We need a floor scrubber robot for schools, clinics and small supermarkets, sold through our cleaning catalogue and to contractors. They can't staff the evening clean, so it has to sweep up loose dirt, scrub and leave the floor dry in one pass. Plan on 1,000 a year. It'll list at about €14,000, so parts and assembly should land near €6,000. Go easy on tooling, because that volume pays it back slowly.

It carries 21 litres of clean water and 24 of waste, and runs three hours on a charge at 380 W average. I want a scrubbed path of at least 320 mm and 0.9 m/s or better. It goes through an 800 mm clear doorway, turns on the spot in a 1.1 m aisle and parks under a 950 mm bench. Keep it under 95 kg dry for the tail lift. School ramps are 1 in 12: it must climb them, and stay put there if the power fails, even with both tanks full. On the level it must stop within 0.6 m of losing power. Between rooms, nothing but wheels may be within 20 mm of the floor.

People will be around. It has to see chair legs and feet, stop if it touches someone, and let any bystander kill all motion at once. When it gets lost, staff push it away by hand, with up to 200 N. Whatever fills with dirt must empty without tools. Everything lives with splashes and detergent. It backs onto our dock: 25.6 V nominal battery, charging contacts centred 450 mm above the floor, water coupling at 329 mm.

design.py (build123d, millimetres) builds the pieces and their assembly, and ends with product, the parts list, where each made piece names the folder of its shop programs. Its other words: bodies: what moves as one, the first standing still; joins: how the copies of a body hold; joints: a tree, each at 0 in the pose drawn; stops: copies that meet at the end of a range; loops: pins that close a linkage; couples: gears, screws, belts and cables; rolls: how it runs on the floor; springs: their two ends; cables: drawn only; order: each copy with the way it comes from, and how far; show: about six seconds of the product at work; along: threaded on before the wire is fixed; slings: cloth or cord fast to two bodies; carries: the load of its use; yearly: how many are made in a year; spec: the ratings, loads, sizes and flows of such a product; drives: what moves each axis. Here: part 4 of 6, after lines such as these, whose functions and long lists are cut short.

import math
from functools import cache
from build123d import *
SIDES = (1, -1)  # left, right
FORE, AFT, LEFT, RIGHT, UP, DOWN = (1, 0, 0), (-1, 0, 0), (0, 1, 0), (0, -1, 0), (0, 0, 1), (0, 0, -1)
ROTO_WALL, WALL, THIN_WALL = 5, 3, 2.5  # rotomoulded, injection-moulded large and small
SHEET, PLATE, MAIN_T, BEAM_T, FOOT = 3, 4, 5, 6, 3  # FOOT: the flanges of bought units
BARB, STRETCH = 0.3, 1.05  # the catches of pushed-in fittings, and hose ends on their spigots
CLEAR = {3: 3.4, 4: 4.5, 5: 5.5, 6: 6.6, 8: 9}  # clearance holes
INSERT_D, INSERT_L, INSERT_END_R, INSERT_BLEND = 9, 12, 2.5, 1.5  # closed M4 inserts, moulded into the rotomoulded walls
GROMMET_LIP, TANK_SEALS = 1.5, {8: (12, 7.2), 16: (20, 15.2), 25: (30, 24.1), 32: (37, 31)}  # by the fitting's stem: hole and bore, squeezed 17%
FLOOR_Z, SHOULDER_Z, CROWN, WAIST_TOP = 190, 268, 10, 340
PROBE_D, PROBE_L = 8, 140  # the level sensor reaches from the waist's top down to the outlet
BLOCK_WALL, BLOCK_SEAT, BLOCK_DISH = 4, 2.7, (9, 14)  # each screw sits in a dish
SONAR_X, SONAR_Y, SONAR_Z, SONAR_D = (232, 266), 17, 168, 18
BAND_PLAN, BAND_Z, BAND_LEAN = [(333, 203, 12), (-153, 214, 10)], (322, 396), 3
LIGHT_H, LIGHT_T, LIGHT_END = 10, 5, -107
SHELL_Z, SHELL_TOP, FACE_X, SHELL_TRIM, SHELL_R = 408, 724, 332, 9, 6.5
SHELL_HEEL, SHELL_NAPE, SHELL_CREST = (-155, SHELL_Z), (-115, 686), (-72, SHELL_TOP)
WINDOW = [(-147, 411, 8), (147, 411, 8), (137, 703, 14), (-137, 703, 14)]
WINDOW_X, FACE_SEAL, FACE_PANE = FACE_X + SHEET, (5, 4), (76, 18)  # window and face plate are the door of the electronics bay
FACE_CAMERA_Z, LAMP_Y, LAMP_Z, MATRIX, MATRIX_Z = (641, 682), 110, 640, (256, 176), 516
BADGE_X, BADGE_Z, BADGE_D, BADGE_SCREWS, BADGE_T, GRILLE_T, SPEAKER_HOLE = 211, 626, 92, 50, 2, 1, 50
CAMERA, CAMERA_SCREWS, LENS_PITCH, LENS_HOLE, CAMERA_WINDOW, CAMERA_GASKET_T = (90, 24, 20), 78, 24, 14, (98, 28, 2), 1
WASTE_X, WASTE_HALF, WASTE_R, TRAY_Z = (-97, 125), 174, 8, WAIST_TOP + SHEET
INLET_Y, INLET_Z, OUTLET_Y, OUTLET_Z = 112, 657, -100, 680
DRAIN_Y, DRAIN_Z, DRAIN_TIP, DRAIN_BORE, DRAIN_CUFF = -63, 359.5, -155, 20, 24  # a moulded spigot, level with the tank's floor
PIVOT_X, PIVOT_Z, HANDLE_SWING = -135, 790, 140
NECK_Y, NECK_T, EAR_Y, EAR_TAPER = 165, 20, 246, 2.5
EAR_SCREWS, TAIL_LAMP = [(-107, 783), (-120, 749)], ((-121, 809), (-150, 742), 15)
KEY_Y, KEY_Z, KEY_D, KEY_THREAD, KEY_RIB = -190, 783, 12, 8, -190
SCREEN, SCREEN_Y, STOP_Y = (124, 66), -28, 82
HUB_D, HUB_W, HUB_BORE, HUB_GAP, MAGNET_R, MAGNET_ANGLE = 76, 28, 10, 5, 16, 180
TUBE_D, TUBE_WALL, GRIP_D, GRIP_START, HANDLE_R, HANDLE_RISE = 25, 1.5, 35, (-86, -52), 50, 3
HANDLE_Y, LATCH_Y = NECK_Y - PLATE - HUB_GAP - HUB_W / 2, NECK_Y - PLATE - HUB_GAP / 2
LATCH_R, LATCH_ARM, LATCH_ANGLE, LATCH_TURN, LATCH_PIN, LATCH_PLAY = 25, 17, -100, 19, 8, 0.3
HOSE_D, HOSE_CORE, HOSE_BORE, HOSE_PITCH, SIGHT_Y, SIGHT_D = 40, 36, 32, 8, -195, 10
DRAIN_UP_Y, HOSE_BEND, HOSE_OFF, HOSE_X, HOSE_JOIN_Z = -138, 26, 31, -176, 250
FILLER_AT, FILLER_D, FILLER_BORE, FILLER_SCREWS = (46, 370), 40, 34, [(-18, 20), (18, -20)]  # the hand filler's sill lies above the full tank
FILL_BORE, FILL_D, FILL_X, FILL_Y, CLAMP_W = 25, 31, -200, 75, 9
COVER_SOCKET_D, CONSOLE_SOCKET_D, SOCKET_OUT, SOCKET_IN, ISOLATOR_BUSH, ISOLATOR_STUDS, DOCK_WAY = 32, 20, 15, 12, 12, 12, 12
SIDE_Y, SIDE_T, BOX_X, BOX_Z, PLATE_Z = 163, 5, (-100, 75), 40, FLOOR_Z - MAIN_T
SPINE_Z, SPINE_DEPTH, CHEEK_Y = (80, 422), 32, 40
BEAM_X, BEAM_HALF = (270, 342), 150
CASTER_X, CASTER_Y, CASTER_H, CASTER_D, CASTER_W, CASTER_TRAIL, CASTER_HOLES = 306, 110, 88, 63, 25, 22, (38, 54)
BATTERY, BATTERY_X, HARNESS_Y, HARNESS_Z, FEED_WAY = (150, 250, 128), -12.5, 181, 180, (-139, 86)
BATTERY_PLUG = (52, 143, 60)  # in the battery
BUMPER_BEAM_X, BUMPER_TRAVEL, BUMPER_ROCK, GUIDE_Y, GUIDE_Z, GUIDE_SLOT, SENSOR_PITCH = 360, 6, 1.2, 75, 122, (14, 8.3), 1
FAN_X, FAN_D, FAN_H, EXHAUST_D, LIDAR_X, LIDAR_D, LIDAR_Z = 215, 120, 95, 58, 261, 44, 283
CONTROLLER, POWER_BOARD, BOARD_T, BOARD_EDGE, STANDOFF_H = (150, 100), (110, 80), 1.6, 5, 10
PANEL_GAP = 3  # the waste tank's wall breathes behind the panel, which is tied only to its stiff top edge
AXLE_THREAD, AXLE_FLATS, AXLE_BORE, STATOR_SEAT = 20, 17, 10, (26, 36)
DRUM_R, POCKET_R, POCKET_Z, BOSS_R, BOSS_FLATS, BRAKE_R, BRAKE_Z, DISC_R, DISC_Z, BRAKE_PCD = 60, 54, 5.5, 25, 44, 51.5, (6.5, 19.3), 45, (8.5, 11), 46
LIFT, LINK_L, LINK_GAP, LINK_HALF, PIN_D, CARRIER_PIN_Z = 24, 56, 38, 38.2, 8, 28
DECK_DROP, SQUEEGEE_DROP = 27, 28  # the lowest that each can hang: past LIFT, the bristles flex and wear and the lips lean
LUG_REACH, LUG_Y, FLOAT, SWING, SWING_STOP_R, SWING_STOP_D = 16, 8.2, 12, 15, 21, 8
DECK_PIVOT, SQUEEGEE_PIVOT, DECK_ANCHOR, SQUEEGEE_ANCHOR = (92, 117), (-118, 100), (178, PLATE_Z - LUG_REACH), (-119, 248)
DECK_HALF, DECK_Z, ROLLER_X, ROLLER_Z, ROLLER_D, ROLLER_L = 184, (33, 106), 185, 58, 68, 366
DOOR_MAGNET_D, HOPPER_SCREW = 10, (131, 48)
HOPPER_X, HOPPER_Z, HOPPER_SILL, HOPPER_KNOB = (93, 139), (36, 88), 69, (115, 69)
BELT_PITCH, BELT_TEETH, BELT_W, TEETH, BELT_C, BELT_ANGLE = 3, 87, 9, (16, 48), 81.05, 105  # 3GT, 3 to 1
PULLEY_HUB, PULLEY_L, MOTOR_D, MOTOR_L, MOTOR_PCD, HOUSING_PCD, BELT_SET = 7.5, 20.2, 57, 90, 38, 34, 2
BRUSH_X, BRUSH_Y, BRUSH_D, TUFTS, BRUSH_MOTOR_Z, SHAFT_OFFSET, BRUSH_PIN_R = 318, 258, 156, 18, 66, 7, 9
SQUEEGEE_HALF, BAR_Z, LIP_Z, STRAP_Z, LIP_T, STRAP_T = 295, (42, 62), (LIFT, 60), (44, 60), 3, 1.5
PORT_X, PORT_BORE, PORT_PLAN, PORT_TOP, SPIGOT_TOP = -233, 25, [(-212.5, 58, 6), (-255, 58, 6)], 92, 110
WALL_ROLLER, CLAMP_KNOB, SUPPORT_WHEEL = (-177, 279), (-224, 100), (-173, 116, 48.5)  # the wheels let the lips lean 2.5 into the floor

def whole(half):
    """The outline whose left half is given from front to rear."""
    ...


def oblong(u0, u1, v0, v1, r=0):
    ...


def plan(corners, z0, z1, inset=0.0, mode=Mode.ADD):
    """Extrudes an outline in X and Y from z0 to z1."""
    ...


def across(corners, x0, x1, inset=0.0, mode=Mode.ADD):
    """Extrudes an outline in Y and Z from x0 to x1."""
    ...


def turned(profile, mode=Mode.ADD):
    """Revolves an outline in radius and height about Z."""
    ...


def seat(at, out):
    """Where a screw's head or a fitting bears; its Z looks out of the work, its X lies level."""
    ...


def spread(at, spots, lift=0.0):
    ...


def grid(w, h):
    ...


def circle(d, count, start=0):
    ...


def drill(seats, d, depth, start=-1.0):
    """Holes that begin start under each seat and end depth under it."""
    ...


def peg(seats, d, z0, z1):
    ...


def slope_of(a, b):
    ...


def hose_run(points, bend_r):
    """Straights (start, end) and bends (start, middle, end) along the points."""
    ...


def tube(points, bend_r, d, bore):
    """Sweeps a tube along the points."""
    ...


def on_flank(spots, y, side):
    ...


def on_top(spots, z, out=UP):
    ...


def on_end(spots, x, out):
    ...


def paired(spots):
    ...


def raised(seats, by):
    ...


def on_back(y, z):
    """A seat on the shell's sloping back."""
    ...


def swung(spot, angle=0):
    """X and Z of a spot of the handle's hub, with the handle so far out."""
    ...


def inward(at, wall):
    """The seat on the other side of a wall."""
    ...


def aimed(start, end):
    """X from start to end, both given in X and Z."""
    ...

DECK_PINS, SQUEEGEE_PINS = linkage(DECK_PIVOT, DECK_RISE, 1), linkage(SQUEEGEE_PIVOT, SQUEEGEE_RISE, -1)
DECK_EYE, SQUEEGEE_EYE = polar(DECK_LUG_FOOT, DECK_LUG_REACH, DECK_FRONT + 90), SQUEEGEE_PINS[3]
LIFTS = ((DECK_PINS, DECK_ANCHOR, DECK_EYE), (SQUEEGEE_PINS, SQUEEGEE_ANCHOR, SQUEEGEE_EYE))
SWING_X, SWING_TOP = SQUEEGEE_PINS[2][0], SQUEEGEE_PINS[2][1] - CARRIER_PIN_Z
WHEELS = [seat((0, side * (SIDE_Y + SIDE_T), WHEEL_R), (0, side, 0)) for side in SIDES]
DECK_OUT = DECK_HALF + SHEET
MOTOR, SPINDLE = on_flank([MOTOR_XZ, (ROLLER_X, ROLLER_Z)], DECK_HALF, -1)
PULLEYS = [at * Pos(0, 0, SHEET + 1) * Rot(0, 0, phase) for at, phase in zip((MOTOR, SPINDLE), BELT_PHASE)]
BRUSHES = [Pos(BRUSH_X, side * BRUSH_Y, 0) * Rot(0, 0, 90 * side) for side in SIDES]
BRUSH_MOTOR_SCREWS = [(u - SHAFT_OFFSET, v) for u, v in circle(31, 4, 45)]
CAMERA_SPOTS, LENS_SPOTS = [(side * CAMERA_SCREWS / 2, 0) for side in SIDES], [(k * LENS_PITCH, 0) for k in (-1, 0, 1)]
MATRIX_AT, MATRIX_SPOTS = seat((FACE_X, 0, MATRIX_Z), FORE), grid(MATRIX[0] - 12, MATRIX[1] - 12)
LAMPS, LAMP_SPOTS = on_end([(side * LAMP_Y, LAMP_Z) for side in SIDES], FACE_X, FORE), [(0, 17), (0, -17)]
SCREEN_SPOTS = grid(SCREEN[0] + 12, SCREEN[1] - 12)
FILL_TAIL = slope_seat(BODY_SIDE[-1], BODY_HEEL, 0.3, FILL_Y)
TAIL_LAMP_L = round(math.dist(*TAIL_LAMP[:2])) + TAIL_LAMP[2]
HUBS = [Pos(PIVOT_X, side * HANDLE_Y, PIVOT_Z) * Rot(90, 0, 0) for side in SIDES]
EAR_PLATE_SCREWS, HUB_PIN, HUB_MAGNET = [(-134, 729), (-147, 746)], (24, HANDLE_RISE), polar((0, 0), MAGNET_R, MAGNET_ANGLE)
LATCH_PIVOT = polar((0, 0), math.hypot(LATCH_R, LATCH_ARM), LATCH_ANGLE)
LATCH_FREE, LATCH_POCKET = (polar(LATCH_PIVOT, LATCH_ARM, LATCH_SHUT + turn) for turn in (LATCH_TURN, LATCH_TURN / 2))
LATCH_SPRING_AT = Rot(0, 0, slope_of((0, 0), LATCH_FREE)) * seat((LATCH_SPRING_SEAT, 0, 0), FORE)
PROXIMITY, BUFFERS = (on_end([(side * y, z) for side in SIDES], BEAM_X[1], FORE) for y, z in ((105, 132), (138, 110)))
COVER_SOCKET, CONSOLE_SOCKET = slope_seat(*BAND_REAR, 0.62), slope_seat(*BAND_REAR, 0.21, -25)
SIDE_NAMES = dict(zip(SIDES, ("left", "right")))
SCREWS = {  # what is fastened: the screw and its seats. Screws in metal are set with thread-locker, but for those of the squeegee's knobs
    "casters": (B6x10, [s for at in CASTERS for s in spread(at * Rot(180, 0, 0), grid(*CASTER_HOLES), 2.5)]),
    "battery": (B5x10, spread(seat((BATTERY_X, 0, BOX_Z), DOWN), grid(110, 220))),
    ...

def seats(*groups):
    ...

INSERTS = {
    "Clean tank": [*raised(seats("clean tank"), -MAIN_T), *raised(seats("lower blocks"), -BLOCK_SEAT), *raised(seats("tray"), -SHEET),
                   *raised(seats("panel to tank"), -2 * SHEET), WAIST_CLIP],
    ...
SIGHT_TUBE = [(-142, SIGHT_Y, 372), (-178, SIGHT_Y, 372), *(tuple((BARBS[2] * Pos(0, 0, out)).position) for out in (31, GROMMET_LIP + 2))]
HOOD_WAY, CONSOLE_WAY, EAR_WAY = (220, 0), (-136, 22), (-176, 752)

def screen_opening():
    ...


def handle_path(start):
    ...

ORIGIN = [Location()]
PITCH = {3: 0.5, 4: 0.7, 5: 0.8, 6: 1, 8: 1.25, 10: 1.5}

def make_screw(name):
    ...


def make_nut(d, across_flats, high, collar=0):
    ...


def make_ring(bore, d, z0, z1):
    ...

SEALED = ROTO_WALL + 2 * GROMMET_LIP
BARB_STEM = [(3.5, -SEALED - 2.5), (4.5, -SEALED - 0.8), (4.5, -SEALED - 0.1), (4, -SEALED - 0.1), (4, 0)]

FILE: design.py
def make_panel_socket(d):
    with BuildPart() as plug:
        turned([(0, -SOCKET_IN), (d / 2 - 0.6, -SOCKET_IN), (d / 2, 0.6 - SOCKET_IN), (d / 2, 0), (d / 2 + 3, 0), (d / 2 + 3, 3), (d / 2 + 1, 3),
                (d / 2 + 1, SOCKET_OUT, 2), (0, SOCKET_OUT)])
    return plug.part


def make_drain_cock():
    with BuildPart() as cock:
        turned([(0, BARB_STEM[0][1]), *BARB_STEM, (6.5, 0), (6.5, 46), (8, 46), (8, 49), (0, 49)])
        peg([seat((0, 0, 19), FORE)], 11, -20, 10)
    return cock.part


def make_barb(stem):
    with BuildPart() as barb:
        turned([(2, stem[0][1]), *stem, (6, 0), (6, 2), (3.1, 2), (3.1, 8), (3.6, 8), (2.8, 12), (2, 12)])
    return barb.part


def make_plug(d, deep, head, high, wall):
    """A round fitting that is pushed into a hole of its size up to its head, and latches behind the wall."""
    r = d / 2
    with BuildPart() as plug:
        turned([(0, -deep), (r - 0.5, -deep), (r, -wall - 3), (r + BARB, -wall - 0.8), (r + BARB, -wall - 0.2), (r, -wall - 0.2), (r, 0), (head / 2, 0),
                (head / 2, high, 0.8), (0, high)])
    return plug.part


def make_level_probe():
    with BuildPart() as probe:
        add(make_plug(16, 20, 22, 10, SEALED))
        peg(ORIGIN, PROBE_D, -PROBE_L, 0)
    return probe.part


def make_face_lamp():
    with BuildPart() as lamp:
        plan(oblong(-13, 13, -22, 22, 9), -5, 0)
        peg(ORIGIN, 24, -14, 0)
        peg(ORIGIN, 19.5, 0, SHEET - 0.3)
        drill(spread(Location(), LAMP_SPOTS), 3, 6)
    return lamp.part


def make_proximity_sensor():
    with BuildPart() as sensor:
        add(make_nut(8, 13, 4))  # its lock nut
        turned([(0, -26), (3.5, -26), (4, -25.5), (4, 6.5, 0.5), (0, 6.5)])
    return sensor.part


def make_bung(hole, head):
    r = hole / 2 + 0.5  # squeezed in its hole
    with BuildPart() as bung:
        turned([(r - 3, -9), (r - 1, -9), (r, -7), (r, 0), (head / 2, 0), (head / 2, 3, 1), (0, 3), (0, 0), (r - 3, 0)])
    return bung.part


def make_grommet(hole, bore, panel, inner_lip=GROMMET_LIP):
    with BuildPart() as grommet:
        turned(oblong(bore / 2, hole / 2 + GROMMET_LIP, -panel - GROMMET_LIP, GROMMET_LIP, 0.5))
        turned(oblong(hole / 2, hole, -panel, 0), Mode.SUBTRACT)
        turned(oblong(hole / 2 + inner_lip, hole, -2 * panel, -panel), Mode.SUBTRACT)
    return grommet.part


def make_tank_seal(stem):
    """A top-hat grommet: a low bead holds it in the wall until the fitting swells it."""
    return make_grommet(*TANK_SEALS[stem], ROTO_WALL, 0.25)


def make_sonar():
    with BuildPart() as sonar:
        add(make_plug(SONAR_D, 10, SONAR_D + 3, 1.2, WALL))
        drill(on_top([(0, 0)], 1.2), SONAR_D - 2, 0.7)
    return sonar.part


def make_battery():
    x, y, z = BATTERY
    with BuildPart() as battery:
        plan(oblong(-x / 2, x / 2, -y / 2, y / 2, 8), 0, z)
        u, v, top = BATTERY_PLUG
        plan(oblong(u - 8, u + 8, y / 2, v + 8, 1), top - 20, top)  # socket
        plan(oblong(-x / 2 + 15, x / 2 - 15, -y / 2 + 20, y / 2 - 20, 8), z - 1.5, z, mode=Mode.SUBTRACT)
        drill(on_top(grid(110, 220), 0, DOWN), 5, 10)
    return battery.part


def make_lidar():
    with BuildPart() as lidar:
        turned([(0, LIDAR_Z), (LIDAR_D / 2 - 2.5, LIDAR_Z, 1.5), (LIDAR_D / 2, 316), (LIDAR_D / 2, WAIST_TOP), (0, WAIST_TOP)])
        drill(on_top([(15, 0), (-15, 0)], WAIST_TOP), 3, 7)
    return lidar.part


def make_camera():
    w, h, deep = CAMERA
    with BuildPart() as camera:
        plan(oblong(-w / 2, w / 2, -h / 2, h / 2, 9), -deep, 0)
        peg(spread(Location(), LENS_SPOTS), 12.5, 0, 2.5)
        drill(spread(Location(), CAMERA_SPOTS), 3, 9)
    return camera.part


def make_matrix():
    w, h = MATRIX
    with BuildPart() as matrix:
        plan(oblong(-w / 2, w / 2, -h / 2, h / 2, 2), -12, 0)
        with GridLocations(8, 1, 29, 1):  # the louvre between the LEDs
            Box(1.5, h - 14, 2, mode=Mode.SUBTRACT)
        with GridLocations(1, 8, 1, 19):
            Box(w - 26, 1.5, 2, mode=Mode.SUBTRACT)
        drill(spread(Location(), MATRIX_SPOTS), 3, 8)
    return matrix.part


def make_speaker():
    with BuildPart() as speaker:
        plan(oblong(-30, 30, -30, 30, 5), -5, 0)
        turned([(0, -24), (14, -24), (14, -13), (24, -5), (0, -5)])
        turned([(0, -6), (8, -8), (22, 0), (0, 0)], Mode.SUBTRACT)
        with GridLocations(BADGE_SCREWS, BADGE_SCREWS, 2, 2):
            Hole(1.5)
    return speaker.part


def make_tail_lamp():
    with BuildPart() as lamp:
        for grow, depth in ((-0.1, -9), (4, 1.5)):
            with BuildSketch():
                SlotOverall(TAIL_LAMP_L + grow, TAIL_LAMP[2] + grow)
            extrude(amount=depth)
        with BuildSketch(Plane.XY.offset(1.5)):
            SlotOverall(TAIL_LAMP_L - 3, TAIL_LAMP[2] - 3)
        extrude(amount=-1, mode=Mode.SUBTRACT)
    return lamp.part


def make_key_switch():
    with BuildPart() as switch:
        peg(ORIGIN, KEY_THREAD, -15, 0)
        peg(ORIGIN, KEY_D, 0, 20)
        plan(oblong(-2, 2, -3, 3), 20, 25)
        across([(-4, 25), (4, 25), (8, 30, 2), (4, 38, 2), (-4, 38, 2), (-8, 30, 2)], -3, 3)
    return switch.part


def make_touchscreen():
    with BuildPart() as screen:
        plan(oblong(-SCREEN[0] / 2 - 10, SCREEN[0] / 2 + 10, -SCREEN[1] / 2 - 5, SCREEN[1] / 2 + 5, 5), 0, WALL)
        plan(screen_opening(), -22, 0, 0.5)
        plan(screen_opening(), WALL - 0.5, WALL, 2, Mode.SUBTRACT)
        drill(spread(Location(), SCREEN_SPOTS, WALL), CLEAR[3], 4)
    return screen.part


def make_stop_button():
    with BuildPart() as button:
        turned([(0, -40), (11, -40), (11, 0), (15, 0), (15, 8), (8, 8), (8, 16), (20, 16), (20, 27, 7), (0, 28)])
    return button.part


def make_dock_contacts():
    with BuildPart() as block:
        plan(oblong(-40, 40, -25, 25, 5), 0, 6)
        for side in SIDES:
            plan(oblong(*sorted((side * 6, side * 24)), -22, 22, 2), 6, 10)
        drill(spread(Location(), [(32, 0), (-32, 0)], 6), CLEAR[4], 7)
    return block.part


def make_isolator():
    with BuildPart() as switch:
        peg(ORIGIN, 6, 0, 12)
        peg(ORIGIN, ISOLATOR_BUSH, -WALL, 3.5)
        peg(ORIGIN, 19, -8, -WALL)
        plan(oblong(-22, 22, -15, 15, 4), -36, -8)
        peg(spread(Location(), [(side * ISOLATOR_STUDS, 0) for side in SIDES]), 6, -46, -36)
    return switch.part


def make_isolator_lever():
    with BuildPart() as lever:
        across([(-2, 4), (4, 4), (4, 14), (6, 17), (1, 27, 1), (-2, 25, 1), (1, 15)], -22, 22)
        peg(ORIGIN, 11, 4, 14)
        drill(on_top([(0, 0)], 4, DOWN), 5.96, 8)
    return lever.part


def make_face_seal():
    with BuildPart() as seal:
        across(WINDOW, WINDOW_X - FACE_SEAL[1], WINDOW_X, 0.1)
        across(WINDOW, WINDOW_X - FACE_SEAL[1], WINDOW_X, FACE_SEAL[0] + 0.1, Mode.SUBTRACT)
    return seal.part


def make_light_strip():
    with BuildPart() as strip:
        plan(whole(BAND_PLAN), BAND_Z[1], BAND_Z[1] + LIGHT_H, 0.5)
        plan(whole(BAND_PLAN), BAND_Z[1], BAND_Z[1] + LIGHT_H, 0.5 + LIGHT_T, Mode.SUBTRACT)
        split(bisect_by=Plane.YZ.offset(LIGHT_END))
    return strip.part


def make_float_filter():
    with BuildPart() as cage:
        turned([(0, -85), (26, -85, 6), (28, 22, 4), (0, 22)])
        for d, start, end in ((HOSE_BORE, 0, 56), (40, 26, 38.5 - SEALED), (HOSE_BORE + 1.2, 38.6, 40)):  # spigot; collar and bead each side of the seal
            peg([seat((0, 0, 0), FORE)], d, start, end)
        turned([(0, -82), (23, -82), (25, 19), (0, 19)], Mode.SUBTRACT)
        drill([seat((56, 0, 0), FORE)], 26, 44)
        with Locations((0, 0, -50)):
            with PolarLocations(26, 10):
                Box(10, 9, 50, mode=Mode.SUBTRACT)
        peg(ORIGIN, 36, -83, -50)  # the float
    return cage.part


def make_hose(points, stub=0, stub_d=HOSE_BORE, bead=0, cuffs=(), grips=(0, 0), sleeve=0):
    """A ribbed hose.

    stub: the length of the plain spigot at its start, and bead: where its bead lies; cuffs: (from its end, length, diameter);
    grips: how far its start and end are stretched over a spigot; sleeve: the length of a plain cuff that does so ahead of its start.
    """
    rib, end = make_ring(HOSE_CORE - 1.5, HOSE_D, -1.8, 1.8), seat(points[-1], Vector(points[-1]) - Vector(points[-2]))
    start, tight = seat(points[0], Vector(points[0]) - Vector(points[1])), round(HOSE_BORE / STRETCH - 0.1, 1)
    with BuildPart() as hose:
        tube(points, HOSE_BEND, HOSE_CORE, HOSE_BORE)
        with Locations(*hose_ribs(points)):
            add(rib)
        if stub:
            peg([start], HOSE_CORE - 1, -2, 0)
            peg([start], stub_d, 0, stub)
            if bead:
                peg([start], stub_d + 1.2, bead, bead + 2)
            drill([start], stub_d - 4.8, 3, -stub - 1)
        if sleeve:
            with Locations(start):
                add(make_ring(tight, HOSE_CORE, 0, sleeve))
        for back, length, d in cuffs:
            with Locations(end):
                add(make_ring(HOSE_CORE - 1, d, -back, length - back))
        for at, length in zip((start, end), grips):
            if length:
                with Locations(at):
                    add(make_ring(tight, HOSE_BORE + 1, -length, 0))
    return hose.part


def make_drain_hose():
    with BuildPart() as hose:
        add(make_hose(DRAIN_HOSE, cuffs=[(158, 22, 44), (130, 36, 43), (66, 40, 42), (26, 47, 45)], sleeve=DRAIN_CUFF))
        with Locations(Pos(DRAIN_END.position) * Rot(0, 90 - slope_of(SHELL_HEEL, SHELL_NAPE), 0) * Pos(0, -23, -12)):  # the cap's catch
            Box(12, 6, 22)
    return hose.part


def make_fill_hose():
    with BuildPart() as hose:
        tube(FILL_HOSE, HOSE_BEND, FILL_D, round(FILL_BORE / STRETCH, 1))
    return hose.part


def hose_ribs(points):
    ribs = []
    for run in hose_run(points, HOSE_BEND):
        edge = Edge.make_line(*run) if len(run) == 2 else Edge.make_three_point_arc(*run)
        count = int(edge.length / HOSE_PITCH / (1 if len(run) == 2 else 1.4))
        ribs += [seat(edge @ ((k + 0.5) / count), edge % ((k + 0.5) / count)) for k in range(count)]
    return ribs


def off_back(y, z):
    return tuple((on_back(y, z) * Pos(0, 0, HOSE_OFF)).position)


def on_hose_line(y, x=None, z=None):
    """A point on the line that the clips hold a hose to, by its X or its Z."""
    a, b = Vector(off_back(y, 600)), Vector(off_back(y, 500))
    return tuple(a + (b - a) * ((x - a.X) / (b.X - a.X) if z is None else (z - a.Z) / (b.Z - a.Z)))


SUCTION_HOSE = [(-124, INLET_Y, INLET_Z), on_hose_line(INLET_Y, z=INLET_Z), on_hose_line(INLET_Y, x=HOSE_X), (HOSE_X, INLET_Y, HOSE_JOIN_Z)]
SQUEEGEE_HOSE = [(HOSE_X, INLET_Y, HOSE_JOIN_Z), (HOSE_X, INLET_Y, 207), (PORT_X, 0, 140), (PORT_X, 0, PORT_TOP)]
DRAIN_HOSE = [(DRAIN_TIP, DRAIN_Y, DRAIN_Z), (-183, DRAIN_Y, DRAIN_Z), (-183, DRAIN_Y, 223), (on_hose_line(DRAIN_UP_Y, z=223)[0], DRAIN_UP_Y, 223),
              on_hose_line(DRAIN_UP_Y, z=660)]
AIR_HOSE = [(FAN_X, OUTLET_Y, TRAY_Z + 81), (FAN_X, OUTLET_Y, OUTLET_Z), (WASTE_X[1] + 3.5, OUTLET_Y, OUTLET_Z)]
FILL_HOSE = [(FILL_X, FILLER_AT[0], FILLER_AT[1] - 30), (FILL_X, FILLER_AT[0], 278), *(tuple((FILL_TAIL * Pos(0, 0, out)).position) for out in (56, 4))]
DRAIN_END = seat(DRAIN_HOSE[-1], Vector(DRAIN_HOSE[-1]) - Vector(DRAIN_HOSE[-2])) * Pos(0, 0, 21)


def make_hose_clip(off, base):
    with BuildPart() as clip:
        plan(oblong(-10, 10, -8, 8, 2), 0, off - 15)
        peg([seat((0, 0, off), LEFT)], HOSE_D + 5, -8, 8)
        drill([seat((0, 9, off), LEFT)], HOSE_D, 18)
        plan(oblong(-18.5, 18.5, -9, 9), off, off + 30, mode=Mode.SUBTRACT)
        drill(on_top([(0, 0)], off), 9, off - base)
        drill(on_top([(0, 0)], off), CLEAR[4], off)
    return clip.part


def make_sight_tube():
    with BuildPart() as sight:
        tube(SIGHT_TUBE, 9, SIGHT_D * STRETCH, 6)
        for end, corner, beyond, leg in ((*SIGHT_TUBE[:3], 23), (*SIGHT_TUBE[:0:-1], 22)):  # its two elbows
            tube([Vector(corner) + (Vector(far) - Vector(corner)).normalized() * reach for far, reach in ((end, leg), (end, 0), (beyond, 24))], 9, 14, 8)
    return sight.part


def make_grip():
    with BuildPart() as grip:
        tube(handle_path(GRIP_START[1]), HANDLE_R, GRIP_D, TUBE_D - 1)
        with Locations(*on_end([(side * HANDLE_Y, PIVOT_Z + HANDLE_RISE) for side in SIDES], 0, FORE)):
            add(make_ring(TUBE_D - 1, GRIP_D - 5, *GRIP_START))
    return grip.part


def make_paddle():
    with BuildPart() as paddle:
        with BuildSketch():
            Ellipse(17, 13)
        extrude(amount=-24)
        fillet(paddle.edges().filter_by(GeomType.ELLIPSE), 2)
        drill(ORIGIN, 5, 11)
    return paddle.part


def make_buffer(d, high):
    with BuildPart() as buffer:
        turned([(0, 0), (d / 2, 0), (d / 2 - 1, high, 3), (0, high)])
    return buffer.part


# ---------------------------------------------------------------- the assembly

def screws(kind):
    return [at * make_screw(kind) for screw, places in SCREWS.values() if screw == kind for at in places]


def copies(places, piece):
    return [at * piece for at in places]


def pin_seat(spot, y):
    return on_flank([spot], y, 1)[0]


def lug_pair(eye, foot):
    return [aimed(eye, foot) * Pos(0, side * (LUG_Y + PLATE / 2), 0) for side in SIDES]


LINKS = [aimed(pins[k], pins[k + 2]) * Rot(180 * ((k == 0) == (pins is DECK_PINS)), 0, 0) for pins, *_ in LIFTS for k in (0, 1)]
LINK_GRIP, ANCHOR_GRIP, GUIDE_GRIP = 2 * (CHEEK_Y + SHEET) + 1, 2 * (LUG_Y + PLATE) + 0.3, BUMPER_BEAM_X - BEAM_X[0] + SHEET
LINK_PINS = [pin_seat(spot, CHEEK_Y + SHEET) for pins, *_ in LIFTS for spot in pins]
LUGS = [*lug_pair(DECK_ANCHOR, (DECK_ANCHOR[0], PLATE_Z)), *lug_pair(SQUEEGEE_ANCHOR, (BOX_X[0], SQUEEGEE_ANCHOR[1]))]
ANCHOR_PINS = [pin_seat(spot, LUG_Y + PLATE) for spot in (DECK_ANCHOR, SQUEEGEE_ANCHOR, DECK_EYE)]
GUIDE_PINS = on_end([(side * GUIDE_Y, GUIDE_Z) for side in SIDES], BUMPER_BEAM_X, FORE)
ACTUATORS = [aimed(anchor, eye) for _, anchor, eye in LIFTS]
RODS = [at * Pos(math.dist(anchor, eye) - FLOAT / 2, 0, 0) for at, (_, anchor, eye) in zip(ACTUATORS, LIFTS)]
GUIDE_BUSHES = raised(GUIDE_PINS, BEAM_X[1] - BUMPER_BEAM_X)
PIN_CLIPS = [at * Location((0, 0, -grip - 0.72), (0, 0, 90)) for pins, grip in ((LINK_PINS, LINK_GRIP), (ANCHOR_PINS, ANCHOR_GRIP), (GUIDE_PINS, GUIDE_GRIP))
             for at in pins]
SET_SCREWS = [*(at * seat((r + 5.5, 0, PULLEY_HUB / 2), FORE) for at, r in zip(PULLEYS, (4, 5))), *(at * seat((8.5, 0, 54), FORE) for at in BRUSHES)]
SWING_AT = Pos(SWING_X, 0, 0)
WALL_ROLLERS = on_top(paired([WALL_ROLLER]), BAR_Z[1])
SUPPORTS = [on_flank([SUPPORT_WHEEL[::2]], SUPPORT_WHEEL[1], side)[0] for side in SIDES]
PIVOTS = [on_flank([(PIVOT_X, PIVOT_Z)], NECK_Y + NECK_T, side)[0] for side in SIDES]
LATCH_PIVOTS, LATCH_PINS = ([on_flank([swung(spot)], y, side)[0] for side in SIDES]
                            for spot, y in ((LATCH_PIVOT, NECK_Y - PLATE - 16.2), (LATCH_FREE, NECK_Y - 28.3)))
LATCH_SPRINGS = [at * LATCH_SPRING_AT for at in HUBS]
NUTS = [*(inward(at, BLOCK_SEAT + WALL) for at in seats("upper blocks")), *(inward(at, 6 + WALL) for at in seats("dock contacts"))]
EAR_GROMMETS = [on_flank([EAR_WAY], NECK_Y, side)[0] for side in SIDES]
STAY_GROMMETS = raised(PROXIMITY, BEAM_X[0] + BEAM_T - BEAM_X[1])
HUB_MAGNETS = [on_flank([swung(HUB_MAGNET)], HANDLE_Y - HUB_W / 2, side)[0] for side in SIDES]
FLOAT_AT = Pos(WASTE_X[1] - 37, OUTLET_Y, OUTLET_Z)
SOCKET_NUTS = [inward(at, WALL) for at in (COVER_SOCKET, CONSOLE_SOCKET)]
FILL_CLAMPS = [seat(FILL_HOSE[0], UP) * Pos(0, 0, -10), FILL_TAIL * Pos(0, 0, 13)]


# ---------------------------------------------------------------- the product

STAINLESS, MAGNETIC, ALUMINIUM = "stainless steel 304", "stainless steel 430", "aluminium 6061-T6"
CHARCOAL, BLACK, FRAME, BLUE = "#37383b plastic", "#1b1b1d plastic", "#2c2d2f paint", "#1595c0 plastic"


def made(material, finish, *names, **more):
    return {name: {"folder": name.lower().replace(" ", "_"), "material": material, "finish": finish, **more} for name in names}


def bought(what, material, finish, grams, *names, **more):
    return {name: {"bought": what, "material": material, "finish": finish, "grams": g, **more}
            for name, g in zip(names, grams if isinstance(grams, tuple) else [grams] * len(names))}


def standard(what, *names, finish="stainless steel"):
    return {name: {"bought": what, "finish": finish, "material": STAINLESS} for name in names}


def tapped(spots, d, z0, z1):
    return [{"male": False, "d": d, "pitch": PITCH[d], "from": [u, v, z0], "to": [u, v, z1]} for u, v in spots]


def fine_thread(male, d, pitch, z0, z1):
    return [{"male": male, "d": d, "pitch": pitch, "from": [0, 0, z0], "to": [0, 0, z1]}]


def shoulder_screw(d, length, name, grams):
    thread, tail = {8: (6, 11), 10: (8, 13), 12: (10, 16)}[d]
    return bought(f"shoulder screw {d} x {length}, M{thread}, ISO 7379, A2", STAINLESS, "black steel", grams, name,
                  threads=[{"male": True, "d": thread, "pitch": PITCH[thread], "from": [0, 0, -length], "to": [0, 0, -length - tail]}])


def each(name, *numbers):
    return [f"{name}-{n}" for n in numbers]


def run(name, first, last):
    return each(name, *range(first, last + 1))


def nth(n, *names):
    return [f"{name}-{n}" for name in names]


def screw_names(*groups):
    counted, names = {}, {}
    for group, (kind, places) in SCREWS.items():
        first = counted.get(kind, 0)
        counted[kind] = first + len(places)
        names[group] = run(kind, first + 1, counted[kind])
    return [name for group in groups for name in names[group]]


def out_of(at):
    return [round(v, 5) for v in Plane(at).z_dir]


def put(names, way=None, travel=120, **more):
    return {"put": [names] if isinstance(names, str) else names, **({"from": list(way), "travel": travel} if way else {}), **more}


def push_in(names, places, travel=30):
    """One step for each direction that the seats look in."""
    ways = {}
    for name, at in zip(names, places):
        ways.setdefault(tuple(out_of(at)), []).append(name)
    return [put(batch, way, travel) for way, batch in ways.items()]


def screw_in(*groups):
    return [step for group in groups for step in push_in(screw_names(group), seats(group), float(SCREWS[group][0].split("x")[-1]) + 2)]


def inserts(host):
    first = sum(map(len, list(INSERTS.values())[:list(INSERTS).index(host)]))
    return run("Insert", first + 1, first + len(INSERTS[host]))


def set_inserts(host):
    return push_in(inserts(host), INSERTS[host], 15)


def group(name, steps, way=None, travel=120, **more):
    return [{"group": name, "steps": steps}, put("@" + name, way, travel, **more)]


def joined(how, host, *names):
    return [[name, host, how] for name in names]


def hinge(name, on, at, axis=LEFT, moves=None, **more):
    return {"name": name, "type": "hinge", "on": on, "moves": moves or name, "at": list(at), "axis": list(axis), **more}


def middle(spot):
    return [spot[0], 0, spot[1]]


def stroke(pins, anchor, eye, drop):
    """How far the rod moves while the carrier sinks by drop on the arc of its links."""
    (x0, z0), (x, z) = pins[1], pins[3]
    shift = x0 - x + math.copysign(math.sqrt(LINK_L ** 2 - (z - drop - z0) ** 2), x - x0)
    return round(math.dist(anchor, (eye[0] + shift, eye[1] - drop)) - math.dist(anchor, eye), 2)


def lift_joints(name, carried, pins, anchor, eye, drop):
    """Parallel links guide what is carried, and the actuator's rod pulls it up by the pin in its eye."""
    return [hinge(f"{name} upper link", "chassis", middle(pins[1])), hinge(f"{name} lower link", "chassis", middle(pins[0])),
            hinge(f"{name} level", f"{name} upper link", middle(pins[3]), moves=carried), hinge(f"{name} actuator", "chassis", middle(anchor)),
            {"name": f"{name} lift", "type": "slide", "on": f"{name} actuator", "moves": f"{name} rod", "at": middle(eye),
             "axis": list((Vector(middle(eye)) - Vector(middle(anchor))).normalized()), "range": [0, stroke(pins, anchor, eye, drop)]}]


def wheel_steps(n, side):
    out, back = (0, side, 0), (0, -side, 0)
    rim = [put(f"Rim-{n}"), put(nth(n, "Rim bearing inner", "Rim bearing outer"), out, 50), put(f"Wheel seal-{n}", back, 20), put(f"Wheel rotor-{n}", out, 40),
           put(f"Tyre-{n}", back, 50)]
    cover = [put(f"Wheel cover-{n}"), put(nth(n, "Cover bearing inner", "Cover bearing outer"), back, 20), put(f"Encoder ring-{n}", back, 20)]
    steps = [put(f"Axle-{n}"), put(f"Wheel stator-{n}", out, 50), put(nth(n, "Brake body", "Brake disc"), back, 50), *screw_in(f"{SIDE_NAMES[side]} brake"),
             put(f"Encoder head-{n}", out, 30), *group(f"rim {n}", rim, back, 80),
             *group(f"wheel cover {n}", cover, out, 30), *screw_in(f"{SIDE_NAMES[side]} wheel cover")]
    return [*group(f"hub motor {n}", steps, out, 60), put(f"Axle nut-{n}", back, 25)]


def pin_in(pin, clip, way=DOWN, travel=92):
    return [put(pin, LEFT, travel), put(f"Pin clip-{clip}", way, 14)]


def link_steps(n, way, travel=40):
    bushes = run("Link bush", 4 * n - 3, 4 * n)
    places = [LINKS[n - 1] * s for side in SIDES for s in on_flank([(0, 0), (LINK_L, 0)], LINK_HALF, side)]
    return group(f"link {n}", [put(f"Link-{n}"), *push_in(bushes, places, 8)], way, travel)


def handle_steps(n, side):
    out = (0, side, 0)
    lever = [put(f"Latch lever-{n}"), put(f"Latch pin-{n}", out, 30)]
    return [put(f"Handle hub-{n}", AFT, 30), put(f"Hub pin-{n}", out, 35), put(f"Latch pivot-{n}", out, 20), put(f"Magnet-{2 + n}", (0, -side, 0), 8),
            put(f"Latch spring-{n}", out_of(LATCH_SPRINGS[n - 1]), 35), *group(f"latch {n}", lever, out, 30), put(f"Paddle-{n}", (0, -side, 0), 15),
            *screw_in(f"{SIDE_NAMES[side]} paddle"), put(f"Hub spacer-{n}", out, 10), put(f"Ear plate-{n}", out, 10)]


JOINTS = [*lift_joints("deck", "deck", *LIFTS[0], DECK_DROP), *lift_joints("squeegee", "squeegee carrier", *LIFTS[1], SQUEEGEE_DROP)]
DECK_DOWN, SQUEEGEE_DOWN = (stroke(*lift, LIFT + 1) for lift in LIFTS)  # bristles and lips bear on the floor

PIECES = {
    **made(STAINLESS, FRAME, "Main plate", "Side plate", "Front bulkhead", "Rear bulkhead", "Link bracket", "Spine", "Caster beam", "Caster stay", "Lug",
           "Battery tray", "Upper tray", "Electronics panel", "Face plate", "Bumper beam", "Link", "Carrier", "Deck hood",
           "Left deck side", "Right deck side", "Drip bar", "Swing boss", "Ear plate", "Post", "Handle", "Handle yoke", "Latch lever"),
    **made(MAGNETIC, FRAME, "Roller door", "Hopper door", "Swing arm"),
    **made(STAINLESS, "brushed stainless steel", "Badge"), **made(STAINLESS, "black paint", "Grille"),
    **made(STAINLESS, "#55565a paint", "Rear strap", "Front strap"),
    **made("stainless steel 303", "stainless steel", "Axle", "Spindle", "Idler stub"),
    **made(ALUMINIUM, "#1e1e20 paint", "Rim", "Wheel cover"), **made(ALUMINIUM, FRAME, "Neck", "Handle hub", "Spindle housing", "Brush hub", "Idler cup"),
    **made("aluminium 5052-H32", FRAME, "Squeegee bar"),
    **made("HDPE", CHARCOAL, "Clean tank", "Shell", "Console"), **made("HDPE", "#414245 plastic", "Hood"), **made("HDPE", "light grey plastic", "Waste tank"),
    **made("ABS", CHARCOAL, "Waist band", "Rear cover", "Left ear", "Right ear", "Left upper block", "Right upper block", "Left lower block",
           "Right lower block", "Bumper", "Left pod", "Right pod", "Belt cover", "Suction port", "Lid", "Hopper"),
    **made("ABS", BLACK, "Sensor strip"), **made("ABS", BLUE, "Knob", "Basket"), **made("PC", "clear", "Face window", "Camera window"),
    **made("acetal (POM)", CHARCOAL, "Wall roller", "Support wheel", "Guide strip"),
    **made("TPU", BLACK, "Tyre"), **made("rubber NR", "#3b35a8 rubber", "Rear lip", "Front lip"),
    **made("rubber EPDM", "black rubber", "Wiper", "Top gasket", "Camera gasket"),
    **made("foam", "black rubber", "Lid gasket"),  # closed-cell EPDM
    **made(STAINLESS, "stainless steel", "Bumper spring", "Latch spring"), **made("FR4", "green", "Controller board", "Power board"),
    **made(STAINLESS, FRAME, "Deck lug"),
    **{kind: {"bought": {"Button": "ISO7380 ", "Countersunk": "ISO10642 ", "Hexagon": "ISO4017 ", "Tapping": "TAPPING "}[kind.split()[0]] + kind.split()[-1],
              "material": STAINLESS, "finish": "black steel"} for kind, _ in SCREWS.values()},
    **standard("ISO4035 M20x1.5", "Axle nut"), **standard("ISO7040 M5", "Hopper nut", "Carrier nut"), **standard("ISO7040 M8", "Swing nut"),
    **standard("ISO7040 M6", "Support nut"), **standard("ISO7089 M10", "Swing washer"), **standard("ISO4032 M4", "Nut"),
    **standard("ISO4032 M3", "Door nut"), **bought(f"nylon spacer 4.3 x 9 x {PANEL_GAP}", "PA6", BLACK, 0.2, "Panel washer"),
    **standard("ISO4026 M4x6", "Set screw"),
    **standard("DIN6799 6", "Pin clip"), **standard("DIN6799 10", "Spindle clip"), **standard("ISO2338 5x30", "Drive pin"),
    **standard("ISO2338 4x6", "Door pin"), **standard("ISO2338 5x28", "Hub pin"), **standard("ISO2338 8x16", "Latch pivot"),
    **standard("ISO2338 8x28", "Latch pin"), **standard("ISO2338 6x10", "Tray pin"), **standard("ISO2338 5x10", "Hopper pin"),
    **standard("ISO2338 3x8", "Brush pin"), "Screen insert": {"bought": "INSERT M3x5"},
    **bought("hardened dowel pin 8 h8 x 22", "stainless steel 420", "stainless steel", 9, "Swing stop"),
    # The bearings are stainless and sealed on both sides.
    **standard("BEARING 6805", "Rim bearing inner", "Rim bearing outer"), **standard("BEARING 6902", "Cover bearing inner", "Cover bearing outer"),
    **standard("BEARING 6001", "Roller bearing inner", "Roller bearing outer"),
    "Standoff": {"bought": f"STANDOFF M3x{STANDOFF_H}", "material": "stainless steel 420", "finish": "stainless steel"},  # hard, to clinch in 304
    "Magnet": {"bought": "MAGNET 8x3"}, "Door magnet": {"bought": f"MAGNET {DOOR_MAGNET_D}x3"},
    **shoulder_screw(10, 25, "Swing pivot", 30), **shoulder_screw(8, 40, "Wall roller axle", 23), **shoulder_screw(8, 16, "Support axle", 14),
    **shoulder_screw(12, 30, "Handle pivot", 52),
    **bought("clevis pin 8 x 90 with clip groove, A2", STAINLESS, "stainless steel", 38, "Link pin"),
    **bought("clevis pin 8 x 28 with clip groove, A2", STAINLESS, "stainless steel", 14, "Anchor pin"),
    **bought("clevis pin 8 x 96 with clip groove, A2", STAINLESS, "stainless steel", 39, "Guide pin"),
    **bought("polymer flanged bush 8 x 10 x 4", "PA6", "grey plastic", 0.3, "Link bush"),
    **bought("self-aligning polymer flanged bush 8 x 10 x 7", "PA6", "grey plastic", 0.4, "Guide bush"),
    **bought("polymer flanged bush 10 x 12 x 9", "PA6", "grey plastic", 0.6, "Swing bush"),
    **bought("polymer sleeve bush 12 x 14 x 20", "PA6", "grey plastic", 1.2, "Handle bush"),
    **bought("nylon spacer 12.2 x 20 x 5", "PA6", BLACK, 1, "Hub spacer"),
    **bought("wave spring 13 x 24, free height 2, 300 N as fitted", "stainless spring steel 301", "stainless steel", 1.3, "Wave washer"),
    **bought("cable grommet 10 x 7 x 4", "rubber EPDM", "black rubber", 0.5, "Ear grommet"),
    **bought("cable grommet 12 x 9 x 6", "rubber EPDM", "black rubber", 0.6, "Stay grommet"),
    **bought("split cable grommet 24 x 14 x 5", "rubber EPDM", "black rubber", 3, "Hood grommet"),
    **bought("self-adhesive tape of closed-cell EPDM, 5 x 4", "foam", "black rubber", 3, "Face seal"),
    **bought("cable grommet 16 x 9 x 5", "rubber EPDM", "black rubber", 1.5, "Feed grommet"),
    **{name: piece for name, stem, grams in (("Barb seal", 8, 1), ("Sensor seal", 16, 2), ("Fill seal", FILL_BORE, 4), ("Outlet seal", 32, 5))
       for piece in bought(f"tank grommet for a {stem} mm stem in a {TANK_SEALS[stem][0]} mm hole", "rubber EPDM", "black rubber", grams, name).values()},
    **bought("shaft seal 25 x 35 x 5", "rubber NBR", "black rubber", 5, "Wheel seal"),
    **bought("shaft seal 16 x 24 x 5", "rubber NBR", "black rubber", 3, "Spindle seal"),
    **bought("closed-end knurled mould-in insert M4, A2", "stainless steel 303", "stainless steel", 5, "Insert",
             threads=tapped([(0, 0)], 4, 0, 1.5 - INSERT_L)),
    **bought("frameless outer-rotor motor 113 x 24, 24 V 150 W, 5 N m, Hall sensors", "electrical steel M270-35A", "copper", 950, "Wheel stator"),
    **bought("frameless outer-rotor motor 113 x 24, 24 V 150 W, 5 N m, Hall sensors", "steel", "steel", 260, "Wheel rotor"),
    **bought("spring-applied ring brake 103 x 20, 24 V 10 W, 5 N m, on without power", "steel", "steel", 560, "Brake body",
             threads=tapped(circle(BRAKE_PCD, 4, 45), 4, STATOR_SEAT[0], STATOR_SEAT[0] - 8)),
    **bought("spring-applied ring brake 103 x 20, 24 V 10 W, 5 N m, on without power", "steel", "dark grey paint", 50, "Brake disc"),
    **bought("magnetic ring encoder 48 mm, 4096 counts", "FR4", "black plastic", (3, 11), "Encoder head", "Encoder ring"),
    **bought("swivel castor, top plate 56 x 68, 63 x 25 polyurethane, 60 kg", "zinc steel", "black steel", (110, 150), "Caster plate", "Caster fork"),
    **bought("swivel castor, top plate 56 x 68, 63 x 25 polyurethane, 60 kg", "rubber", "grey", 65, "Caster wheel"),
    **bought("electric linear actuator 24 V, 400 N, 10 mm/s, stroke 30, self-locking, end switches and potentiometer", "aluminium", "black paint", (230, 45),
             "Actuator case", "Actuator rod"),
    **bought("brushless motor 57 mm, 24 V 150 W, 2400 rpm, 0.6 N m, Hall sensors", "steel", "black paint", 1050, "Roller motor",
             threads=tapped(circle(MOTOR_PCD, 4, 45), 4, 0, -8)),
    **bought("brushless motor 57 mm, 24 V 150 W, 2400 rpm, 0.6 N m, Hall sensors", "steel", "steel", 22, "Roller motor shaft"),

    **bought("gear motor 37 mm, 24 V 15 W, 150 rpm, 0.6 N m, sealed shaft", "steel", "steel", 290, "Brush motor",
             threads=tapped(BRUSH_MOTOR_SCREWS, 3, BRUSH_MOTOR_Z, BRUSH_MOTOR_Z + 7)),
    **bought("gear motor 37 mm, 24 V 15 W, 150 rpm, 0.6 N m, sealed shaft", "steel", "steel", 6, "Brush motor shaft"),
    **{name: {"bought": f"timing pulley 3GT, {teeth} teeth, 9 mm belt, bore {bore}", "material": "aluminium 6061", "finish": "aluminium", "grams": grams,
              "threads": [{"male": False, "d": 4, "pitch": 0.7, "from": [bore / 2, 0, PULLEY_HUB / 2], "to": [hub / 2, 0, PULLEY_HUB / 2]}]}
       for name, teeth, bore, hub, grams in (("Small pulley", TEETH[0], 8, 19, 9), ("Large pulley", TEETH[1], 10, 22, 58))},
    **bought(f"timing belt 3GT, pitch 3 mm, 9 wide, endless, {BELT_TEETH * BELT_PITCH} long, {BELT_TEETH} teeth", "rubber", "black rubber", 5, "Belt",
             flexible=True),
    **bought("cylindrical scrubbing brush 68 x 366, nylon tufts", "PA6", "#d8d8d4 plastic", 620, "Roller brush"),
    **bought("side brush 156, 18 nylon tufts", "PA6", "black plastic", 55, "Side brush"),
    **bought("LiFePO4 battery 25.6 V 45 Ah with BMS, thermistor and 60 A fuse", "aluminium", "#26407a paint", 11000, "Battery",
             threads=tapped(grid(110, 220), 5, 0, 10)),
    **bought("navigation computer 12 V 25 W, fanless, with Wi-Fi, 4G and IMU", "aluminium", "black anodised aluminium", 900, "Computer"),
    **bought("dual servo driver 24 V, 2 x 15 A, 30 A peak, CAN, with brake terminals", "aluminium", "black anodised aluminium", 450, "Wheel driver"),
    **bought("brushless motor driver 24 V 15 A, CAN", "aluminium", "black anodised aluminium", 160, "Brush driver"),
    **bought("DC contactor 24 V 100 A", "PBT", "black plastic", 190, "Contactor"),
    **bought("blade fuse holder 32 V with 7.5 A fuse", "PA6", BLACK, 15, "Logic fuse"),
    **bought("brushless suction fan 24 V 200 W, 9 kPa, with driver", "aluminium", "grey paint", 1300, "Suction fan"),
    **bought("diaphragm pump 24 V 8 W, 0.5 l/min, with flow sensor", "PP", BLACK, 300, "Pump"),
    **bought("solenoid valve 24 V 4 W, 6 mm, normally shut", "PA6", BLACK, 90, "Water valve"),
    **bought("bowl strainer 80 mesh with drain cock", "PP", BLACK, 70, "Strainer"),
    **bought("drain cock, barbed 8 mm stem", "acetal (POM)", BLACK, 14, "Drain cock"),
    **bought("hose tail 6 mm, barbed 8 mm stem", "acetal (POM)", BLACK, 1, "Barb"), **bought("weld-on hose tail 6 mm", STAINLESS, FRAME, 4, "Drip inlet"),
    **bought("expanding plug 50 mm, screwed tight; taken out only to clean the empty tank", "TPE", BLACK, 40, "Tank cap"),
    **bought("float vent valve 16 mm, snap-in", "PP", BLACK, 8, "Vent valve"),
    **bought("hose tail 25 mm, barbed 25 mm stem", "PP", BLACK, 7, "Fill tail"),
    **bought("elbow filler neck 34 mm for 25 mm hose", "PP", BLACK, 35, "Filler neck", threads=tapped(FILLER_SCREWS, 4, -WALL, -WALL - 6)),
    **bought("vented filler cap 34 mm", "TPE", BLUE, 10, "Filler cap"),
    **bought("water hose 25 mm", "rubber EPDM", "black rubber", 50, "Fill hose", flexible=True),
    **bought("worm-drive hose clip 25 to 40, A2", STAINLESS, "stainless steel", 16, "Fill clamp", "Drain clamp"),
    **bought("sealing plug 35 mm", "TPE", BLACK, 12, "Drain cap"),
    **bought("float shut-off with mesh filter, 32 mm", "PP", "yellow plastic", 70, "Float filter"),
    **bought("2D lidar 12 V 3 W, 25 m, Ethernet", "PC", BLACK, 130, "Lidar", threads=tapped([(15, 0), (-15, 0)], 3, WAIST_TOP, WAIST_TOP - 7)),
    **bought("stereo depth camera 5 V 2 W, USB 3", "aluminium", "black paint", 75, "Depth camera", threads=tapped(CAMERA_SPOTS, 3, 0, -9)),
    **bought(f"capacitive level probe 5 V, rod {PROBE_D} x {PROBE_L}, analogue output, 16 mm, snap-in", "PP", BLACK, 25, "Level sensor"),
    **bought("capacitive level switch 5 V, 16 mm, snap-in", "PP", BLACK, 18, "Level switch"),
    **bought("Hall sensor 5 V, 8 mm, snap-in", "PA6", BLACK, 2, "Handle sensor"),
    **bought("sealed terminal block with 16 plug connectors, 24 V 6 A, IP67", "PBT", "yellow plastic", 260, "Junction box"),
    **bought("ultrasonic sensor 5 V, 18 mm, snap-in", "ABS", CHARCOAL, 8, "Sonar"),
    **bought("inductive proximity sensor 24 V, M8 x 1, PNP, normally closed, range 6 mm on all metals", STAINLESS, "stainless steel", 15, "Bumper sensor",
             threads=fine_thread(True, 8, SENSOR_PITCH, 0, -26)),
    **bought("LED matrix panel 256 x 176, 5 V 10 W", "PC", "#3f6fd0 plastic", 330, "LED matrix", threads=tapped(MATRIX_SPOTS, 3, 0, -8)),
    **bought("LED lamp 24 V 1 W, 20 mm", "PC", "#5a5ad0 plastic", 10, "Face lamp", threads=tapped(LAMP_SPOTS, 3, 0, -5)),
    **bought("LED strip in opal PVC 5 x 10, 24 V 8 W", "PVC", "#b5fbff plastic", 80, "Light strip"),
    **bought("LED tail lamp 12 V 0.5 W, self-adhesive", "PC", "#24100f plastic", 14, "Tail lamp"),
    **bought("loudspeaker 50 mm, 8 ohm 3 W", "steel", "black paint", 85, "Speaker", threads=tapped(grid(BADGE_SCREWS, BADGE_SCREWS), 3, 0, -5)),
    **bought("touchscreen display module 5 inch, 12 V 4 W, with I/O board, panel mount", "glass", "#101418 plastic", 260, "Touchscreen"),
    **bought("emergency stop 22 mm, latching, 2 NC, 24 V 6 A", "PA6", "red plastic", 45, "Stop button",
             threads=fine_thread(True, 22, 1.5, 0, -40)),
    **bought("panel nut M22 x 1.5", "PA6", BLACK, 3, "Stop button nut", threads=fine_thread(False, 22, 1.5, 0, 5)),
    **bought("key switch 12 mm, M8 fixing, 24 V 3 A, with key", "zinc", BLUE, 20, "Key switch",
             threads=fine_thread(True, KEY_THREAD, PITCH[KEY_THREAD], 0, -15)),
    **standard("ISO4035 M8", "Key nut"),
    **bought("battery isolator 48 V 100 A, M12 fixing", "PA6", BLACK, 95, "Isolator", threads=fine_thread(True, ISOLATOR_BUSH, 1, 3.5, -WALL)),
    **bought("panel nut M12 x 1", "brass", "black steel", 2, "Isolator nut", threads=fine_thread(False, ISOLATOR_BUSH, 1, 0, 3)),
    **bought("paddle lever for a 6 mm shaft", "PA6", BLUE, 7, "Isolator lever"),
    **bought("keyed panel socket M32 with its plug, 3 x 70 A and USB 3, IP67", "PA6", BLACK, 70, "Cover socket",
             threads=fine_thread(True, COVER_SOCKET_D, 1.5, 0, -SOCKET_IN)),
    **bought("keyed panel socket M20 with its plug, 12 x 5 A, IP67", "PA6", BLACK, 22, "Console socket",
             threads=fine_thread(True, CONSOLE_SOCKET_D, 1.5, 0, -SOCKET_IN)),
    **bought("panel nut M32 x 1.5", "PA6", BLACK, 4, "Cover socket nut", threads=fine_thread(False, COVER_SOCKET_D, 1.5, 0, 5)),
    **bought("panel nut M20 x 1.5", "PA6", BLACK, 2, "Console socket nut", threads=fine_thread(False, CONSOLE_SOCKET_D, 1.5, 0, 5)),
    **bought("charging contact block 30 V 30 A, with ideal diode and 30 A fuse", "PA6", CHARCOAL, 90, "Dock contacts"),
    **bought("self-sealing water coupling 16 mm", "acetal (POM)", BLACK, 8, "Fill coupling"),
    **bought("oval knob 34 x 26 x 24 with M5 bush", "PA6", "#4a4b4e plastic", 22, "Paddle", threads=tapped([(0, 0)], 5, 0, -11)),
    **bought("foam grip tube 24 x 35 with collars", "foam", "#48494c plastic", 60, "Grip"),
    **bought("rubber buffer 24 x 17, self-adhesive", "rubber EPDM", CHARCOAL, 8, "Handle rest"),
    **bought("rubber buffer 16 x 8, self-adhesive", "rubber EPDM", "black rubber", 2, "Bumper buffer"),
    **bought("smoked level tube 10.5 x 6 with two elbows", "silicone", CHARCOAL, 14, "Sight tube", flexible=True),
    **bought("ribbed suction hose 32 mm with spigot and cuff", "TPU", BLACK, 210, "Suction hose", flexible=True),
    **bought("ribbed stretch hose 32 mm", "TPU", BLACK, 85, "Squeegee hose", flexible=True),
    **bought("ribbed drain hose 32 mm with cuff and nozzle", "TPU", BLACK, 330, "Drain hose", flexible=True),
    **bought("ribbed air hose 32 mm", "TPU", BLACK, 130, "Air hose", flexible=True),
    **bought("pipe clip 40 mm", "PA6", CHARCOAL, 8, "Hose clip"), **bought("pipe clip 40 mm with spacer", "PA6", CHARCOAL, 10, "Long hose clip"),
}

BODIES, JOINS = {"chassis": []}, []
for n, side in enumerate(SIDES, 1):
    hand, y = SIDE_NAMES[side], side * CASTER_Y
    BODIES |= {
        f"{hand} wheel": [*nth(n, "Rim", "Tyre", "Wheel cover", "Wheel rotor", "Encoder ring", "Wheel seal", "Rim bearing outer", "Cover bearing outer"),
                          f"Brake disc-{n}", *screw_names(f"{hand} wheel cover")],
        f"{hand} caster": [f"Caster fork-{n}"], f"{hand} caster wheel": [f"Caster wheel-{n}"], f"{hand} wall roller": [f"Wall roller-{n}"],
        f"{hand} support wheel": [f"Support wheel-{n}"],
        f"{hand} brush": [*nth(n, "Brush motor shaft", "Brush hub", "Brush pin", "Side brush"), f"Set screw-{n + 2}", *screw_names(f"{hand} brush")],
        f"{hand} latch": [*nth(n, "Latch lever", "Latch pin", "Paddle"), *screw_names(f"{hand} paddle")],
    }
    JOINTS += [hinge(f"{hand} wheel", "chassis", WHEELS[n - 1].position), hinge(f"{hand} caster", "chassis", (CASTER_X, y, CASTER_H), UP),
               hinge(f"{hand} caster wheel", f"{hand} caster", (CASTER_X - CASTER_TRAIL, y, CASTER_D / 2)),
               hinge(f"{hand} brush", "deck", (BRUSH_X, side * BRUSH_Y, BRUSH_MOTOR_Z), UP),
               hinge(f"{hand} wall roller", "squeegee", WALL_ROLLERS[n - 1].position, UP), hinge(f"{hand} support wheel", "squeegee", SUPPORTS[n - 1].position),
               hinge(f"{hand} latch", "handle", LATCH_PIVOTS[n - 1].position, RIGHT, range=[-LATCH_TURN, 0], after={"handle": HANDLE_SWING})]
    JOINS += [*joined("press", f"Axle-{n}", *nth(n, "Wheel stator", "Rim bearing inner", "Cover bearing inner")),
              *joined("press", f"Rim-{n}", *nth(n, "Rim bearing outer", "Wheel seal")), *joined("glue", f"Rim-{n}", *nth(n, "Wheel rotor", "Tyre")),
              [f"Cover bearing outer-{n}", f"Wheel cover-{n}", "press"], [f"Encoder ring-{n}", f"Wheel cover-{n}", "glue"],
              [f"Encoder head-{n}", f"Wheel stator-{n}", "glue"],
              *joined("weld", f"Side plate-{n}", "Main plate-1", "Front bulkhead-1", "Rear bulkhead-1"),  # TIG fillets
              *joined("weld", f"{hand.title()} deck side-1", "Deck hood-1", "Drip bar-1"),  # the drip bar's ends are welded tight
              [f"Guide pin-{n}", "Bumper beam-1", "weld"], [f"Tray pin-{n}", "Front bulkhead-1", "weld"], [f"Brush pin-{n}", f"Brush hub-{n}", "press"],
              *joined("press", f"Handle hub-{n}", *nth(n, "Hub pin", "Latch pivot")), [f"Magnet-{2 + n}", f"Handle hub-{n}", "glue"],
              [f"Latch pin-{n}", f"Latch lever-{n}", "braze"], [f"Drain cock-{n}", f"Barb seal-{n + 3}", "press"],
              [f"Handle bush-{n}", f"Neck-{n}", "press"], [f"Ear grommet-{n}", f"Ear plate-{n}", "snap"], [f"Stay grommet-{n}", "Caster stay-1", "snap"],
              [f"Tail lamp-{n}", f"{hand.title()} ear-1", "glue"], [f"Bumper buffer-{n}", "Caster beam-1", "glue"]]
for n, name in enumerate(("deck", "squeegee"), 1):
    for link, which in ((2 * n - 1, "lower"), (2 * n, "upper")):
        BODIES[f"{name} {which} link"] = [f"Link-{link}", *run("Link bush", 4 * link - 3, 4 * link)]
        JOINS += joined("press", *BODIES[f"{name} {which} link"])
    BODIES |= {f"{name} actuator": [f"Actuator case-{n}"], f"{name} rod": [f"Actuator rod-{n}"]}
BODIES |= {
    "deck": [*nth(1, "Carrier", "Deck hood", "Left deck side", "Right deck side", "Drip bar", "Roller motor", "Belt", "Belt cover", "Spindle housing",
                  "Spindle seal", "Idler stub", "Roller door", "Knob", "Drip inlet", "Hopper pin"), "Roller bearing inner-3",
             *each("Roller bearing outer", 1, 2), *run("Door pin", 1, 3), *run("Door magnet", 1, 5), *each("Brush motor", 1, 2), *each("Link pin", 3, 4),
             *each("Pin clip", 3, 4, 11), *each("Carrier nut", 1, 2), *each("Deck lug", 1, 2), "Anchor pin-3",
             *screw_names("deck carrier", "spindle housing", "roller motor", "belt cover", "brush motors", "door knob")],
    "hopper": [*nth(1, "Hopper", "Hopper door", "Wiper", "Hopper nut", "Door nut"), "Knob-2", *screw_names("hopper knob", "hopper door")],
    "roller": [*nth(1, "Spindle", "Spindle clip", "Drive pin", "Large pulley", "Roller brush", "Idler cup"), "Set screw-2", *each("Roller bearing inner", 1, 2),
               "Roller bearing outer-3"],
    "roller motor": nth(1, "Roller motor shaft", "Small pulley", "Set screw"),
    "squeegee carrier": ["Carrier-2", *nth(1, "Swing pivot", "Swing nut", "Swing washer"), *each("Link pin", 7, 8), *each("Pin clip", 7, 8)],
    "squeegee": [*nth(1, "Swing arm", "Swing boss", "Swing stop", "Squeegee bar", "Rear lip", "Front lip", "Rear strap", "Front strap", "Suction port"),
                 *each("Knob", 3, 4), *each("Magnet", 1, 2),
                 *(name for n in (1, 2) for name in nth(n, "Swing bush", "Wall roller axle", "Support axle", "Support nut")),
                 *screw_names("squeegee knobs", "rear lip", "front lip", "suction port")],
    "bumper": [*nth(1, "Bumper beam", "Bumper", "Left pod", "Right pod"), *each("Guide pin", 1, 2), *each("Pin clip", 12, 13), *screw_names("bumper", "pods")],
    "handle": ["Handle-1", "Grip-1", *each("Magnet", 3, 4),
               *(name for n in (1, 2) for name in nth(n, "Handle hub", "Hub pin", "Latch pivot", "Latch spring", "Hub spacer", "Handle pivot"))],
    "lid": nth(1, "Lid", "Lid gasket", "Handle rest"),
}
JOINTS += [
    hinge("roller", "deck", (ROLLER_X, 0, ROLLER_Z)), hinge("roller motor", "deck", MOTOR.position),
    hinge("squeegee swing", "squeegee carrier", (SWING_X, 0, SWING_TOP), UP, "squeegee", range=[-SWING, SWING]),
    # Friction holds the handle on its way; right out, the two latches carry the push.
    hinge("handle", "chassis", (PIVOT_X, 0, PIVOT_Z), RIGHT, range=[0, HANDLE_SWING], holds_by=["Wave washer-1", "Handle pivot-1"]),
    {"name": "bumper", "type": "turn-slide", "on": "chassis", "moves": "bumper", "at": [BEAM_X[1] - BEAM_T / 2, 0, GUIDE_Z], "axis": list(AFT),
     "about": list(UP), "range": {"slide": [0, BUMPER_TRAVEL], "turn": [-BUMPER_ROCK, BUMPER_ROCK]}, "after": {"bumper.slide": BUMPER_TRAVEL / 2}},
    {"name": "hopper", "type": "slide", "on": "deck", "moves": "hopper", "at": middle(HOPPER_KNOB), "axis": list(LEFT), "range": [0, 2 * DECK_OUT],
     "comes_out": True, "holds_by": ["Door magnet-4", "Hopper door-1"]},
    {"name": "lid", "type": "slide", "on": "chassis", "moves": "lid", "at": [15, 0, SHELL_TOP], "axis": list(UP), "range": [0, 40], "lifts_off": True,
     "comes_out": True, "after": {"handle": HANDLE_SWING}},
]
JOINTS.sort(key=lambda joint: joint["on"] in ("squeegee", "handle"))
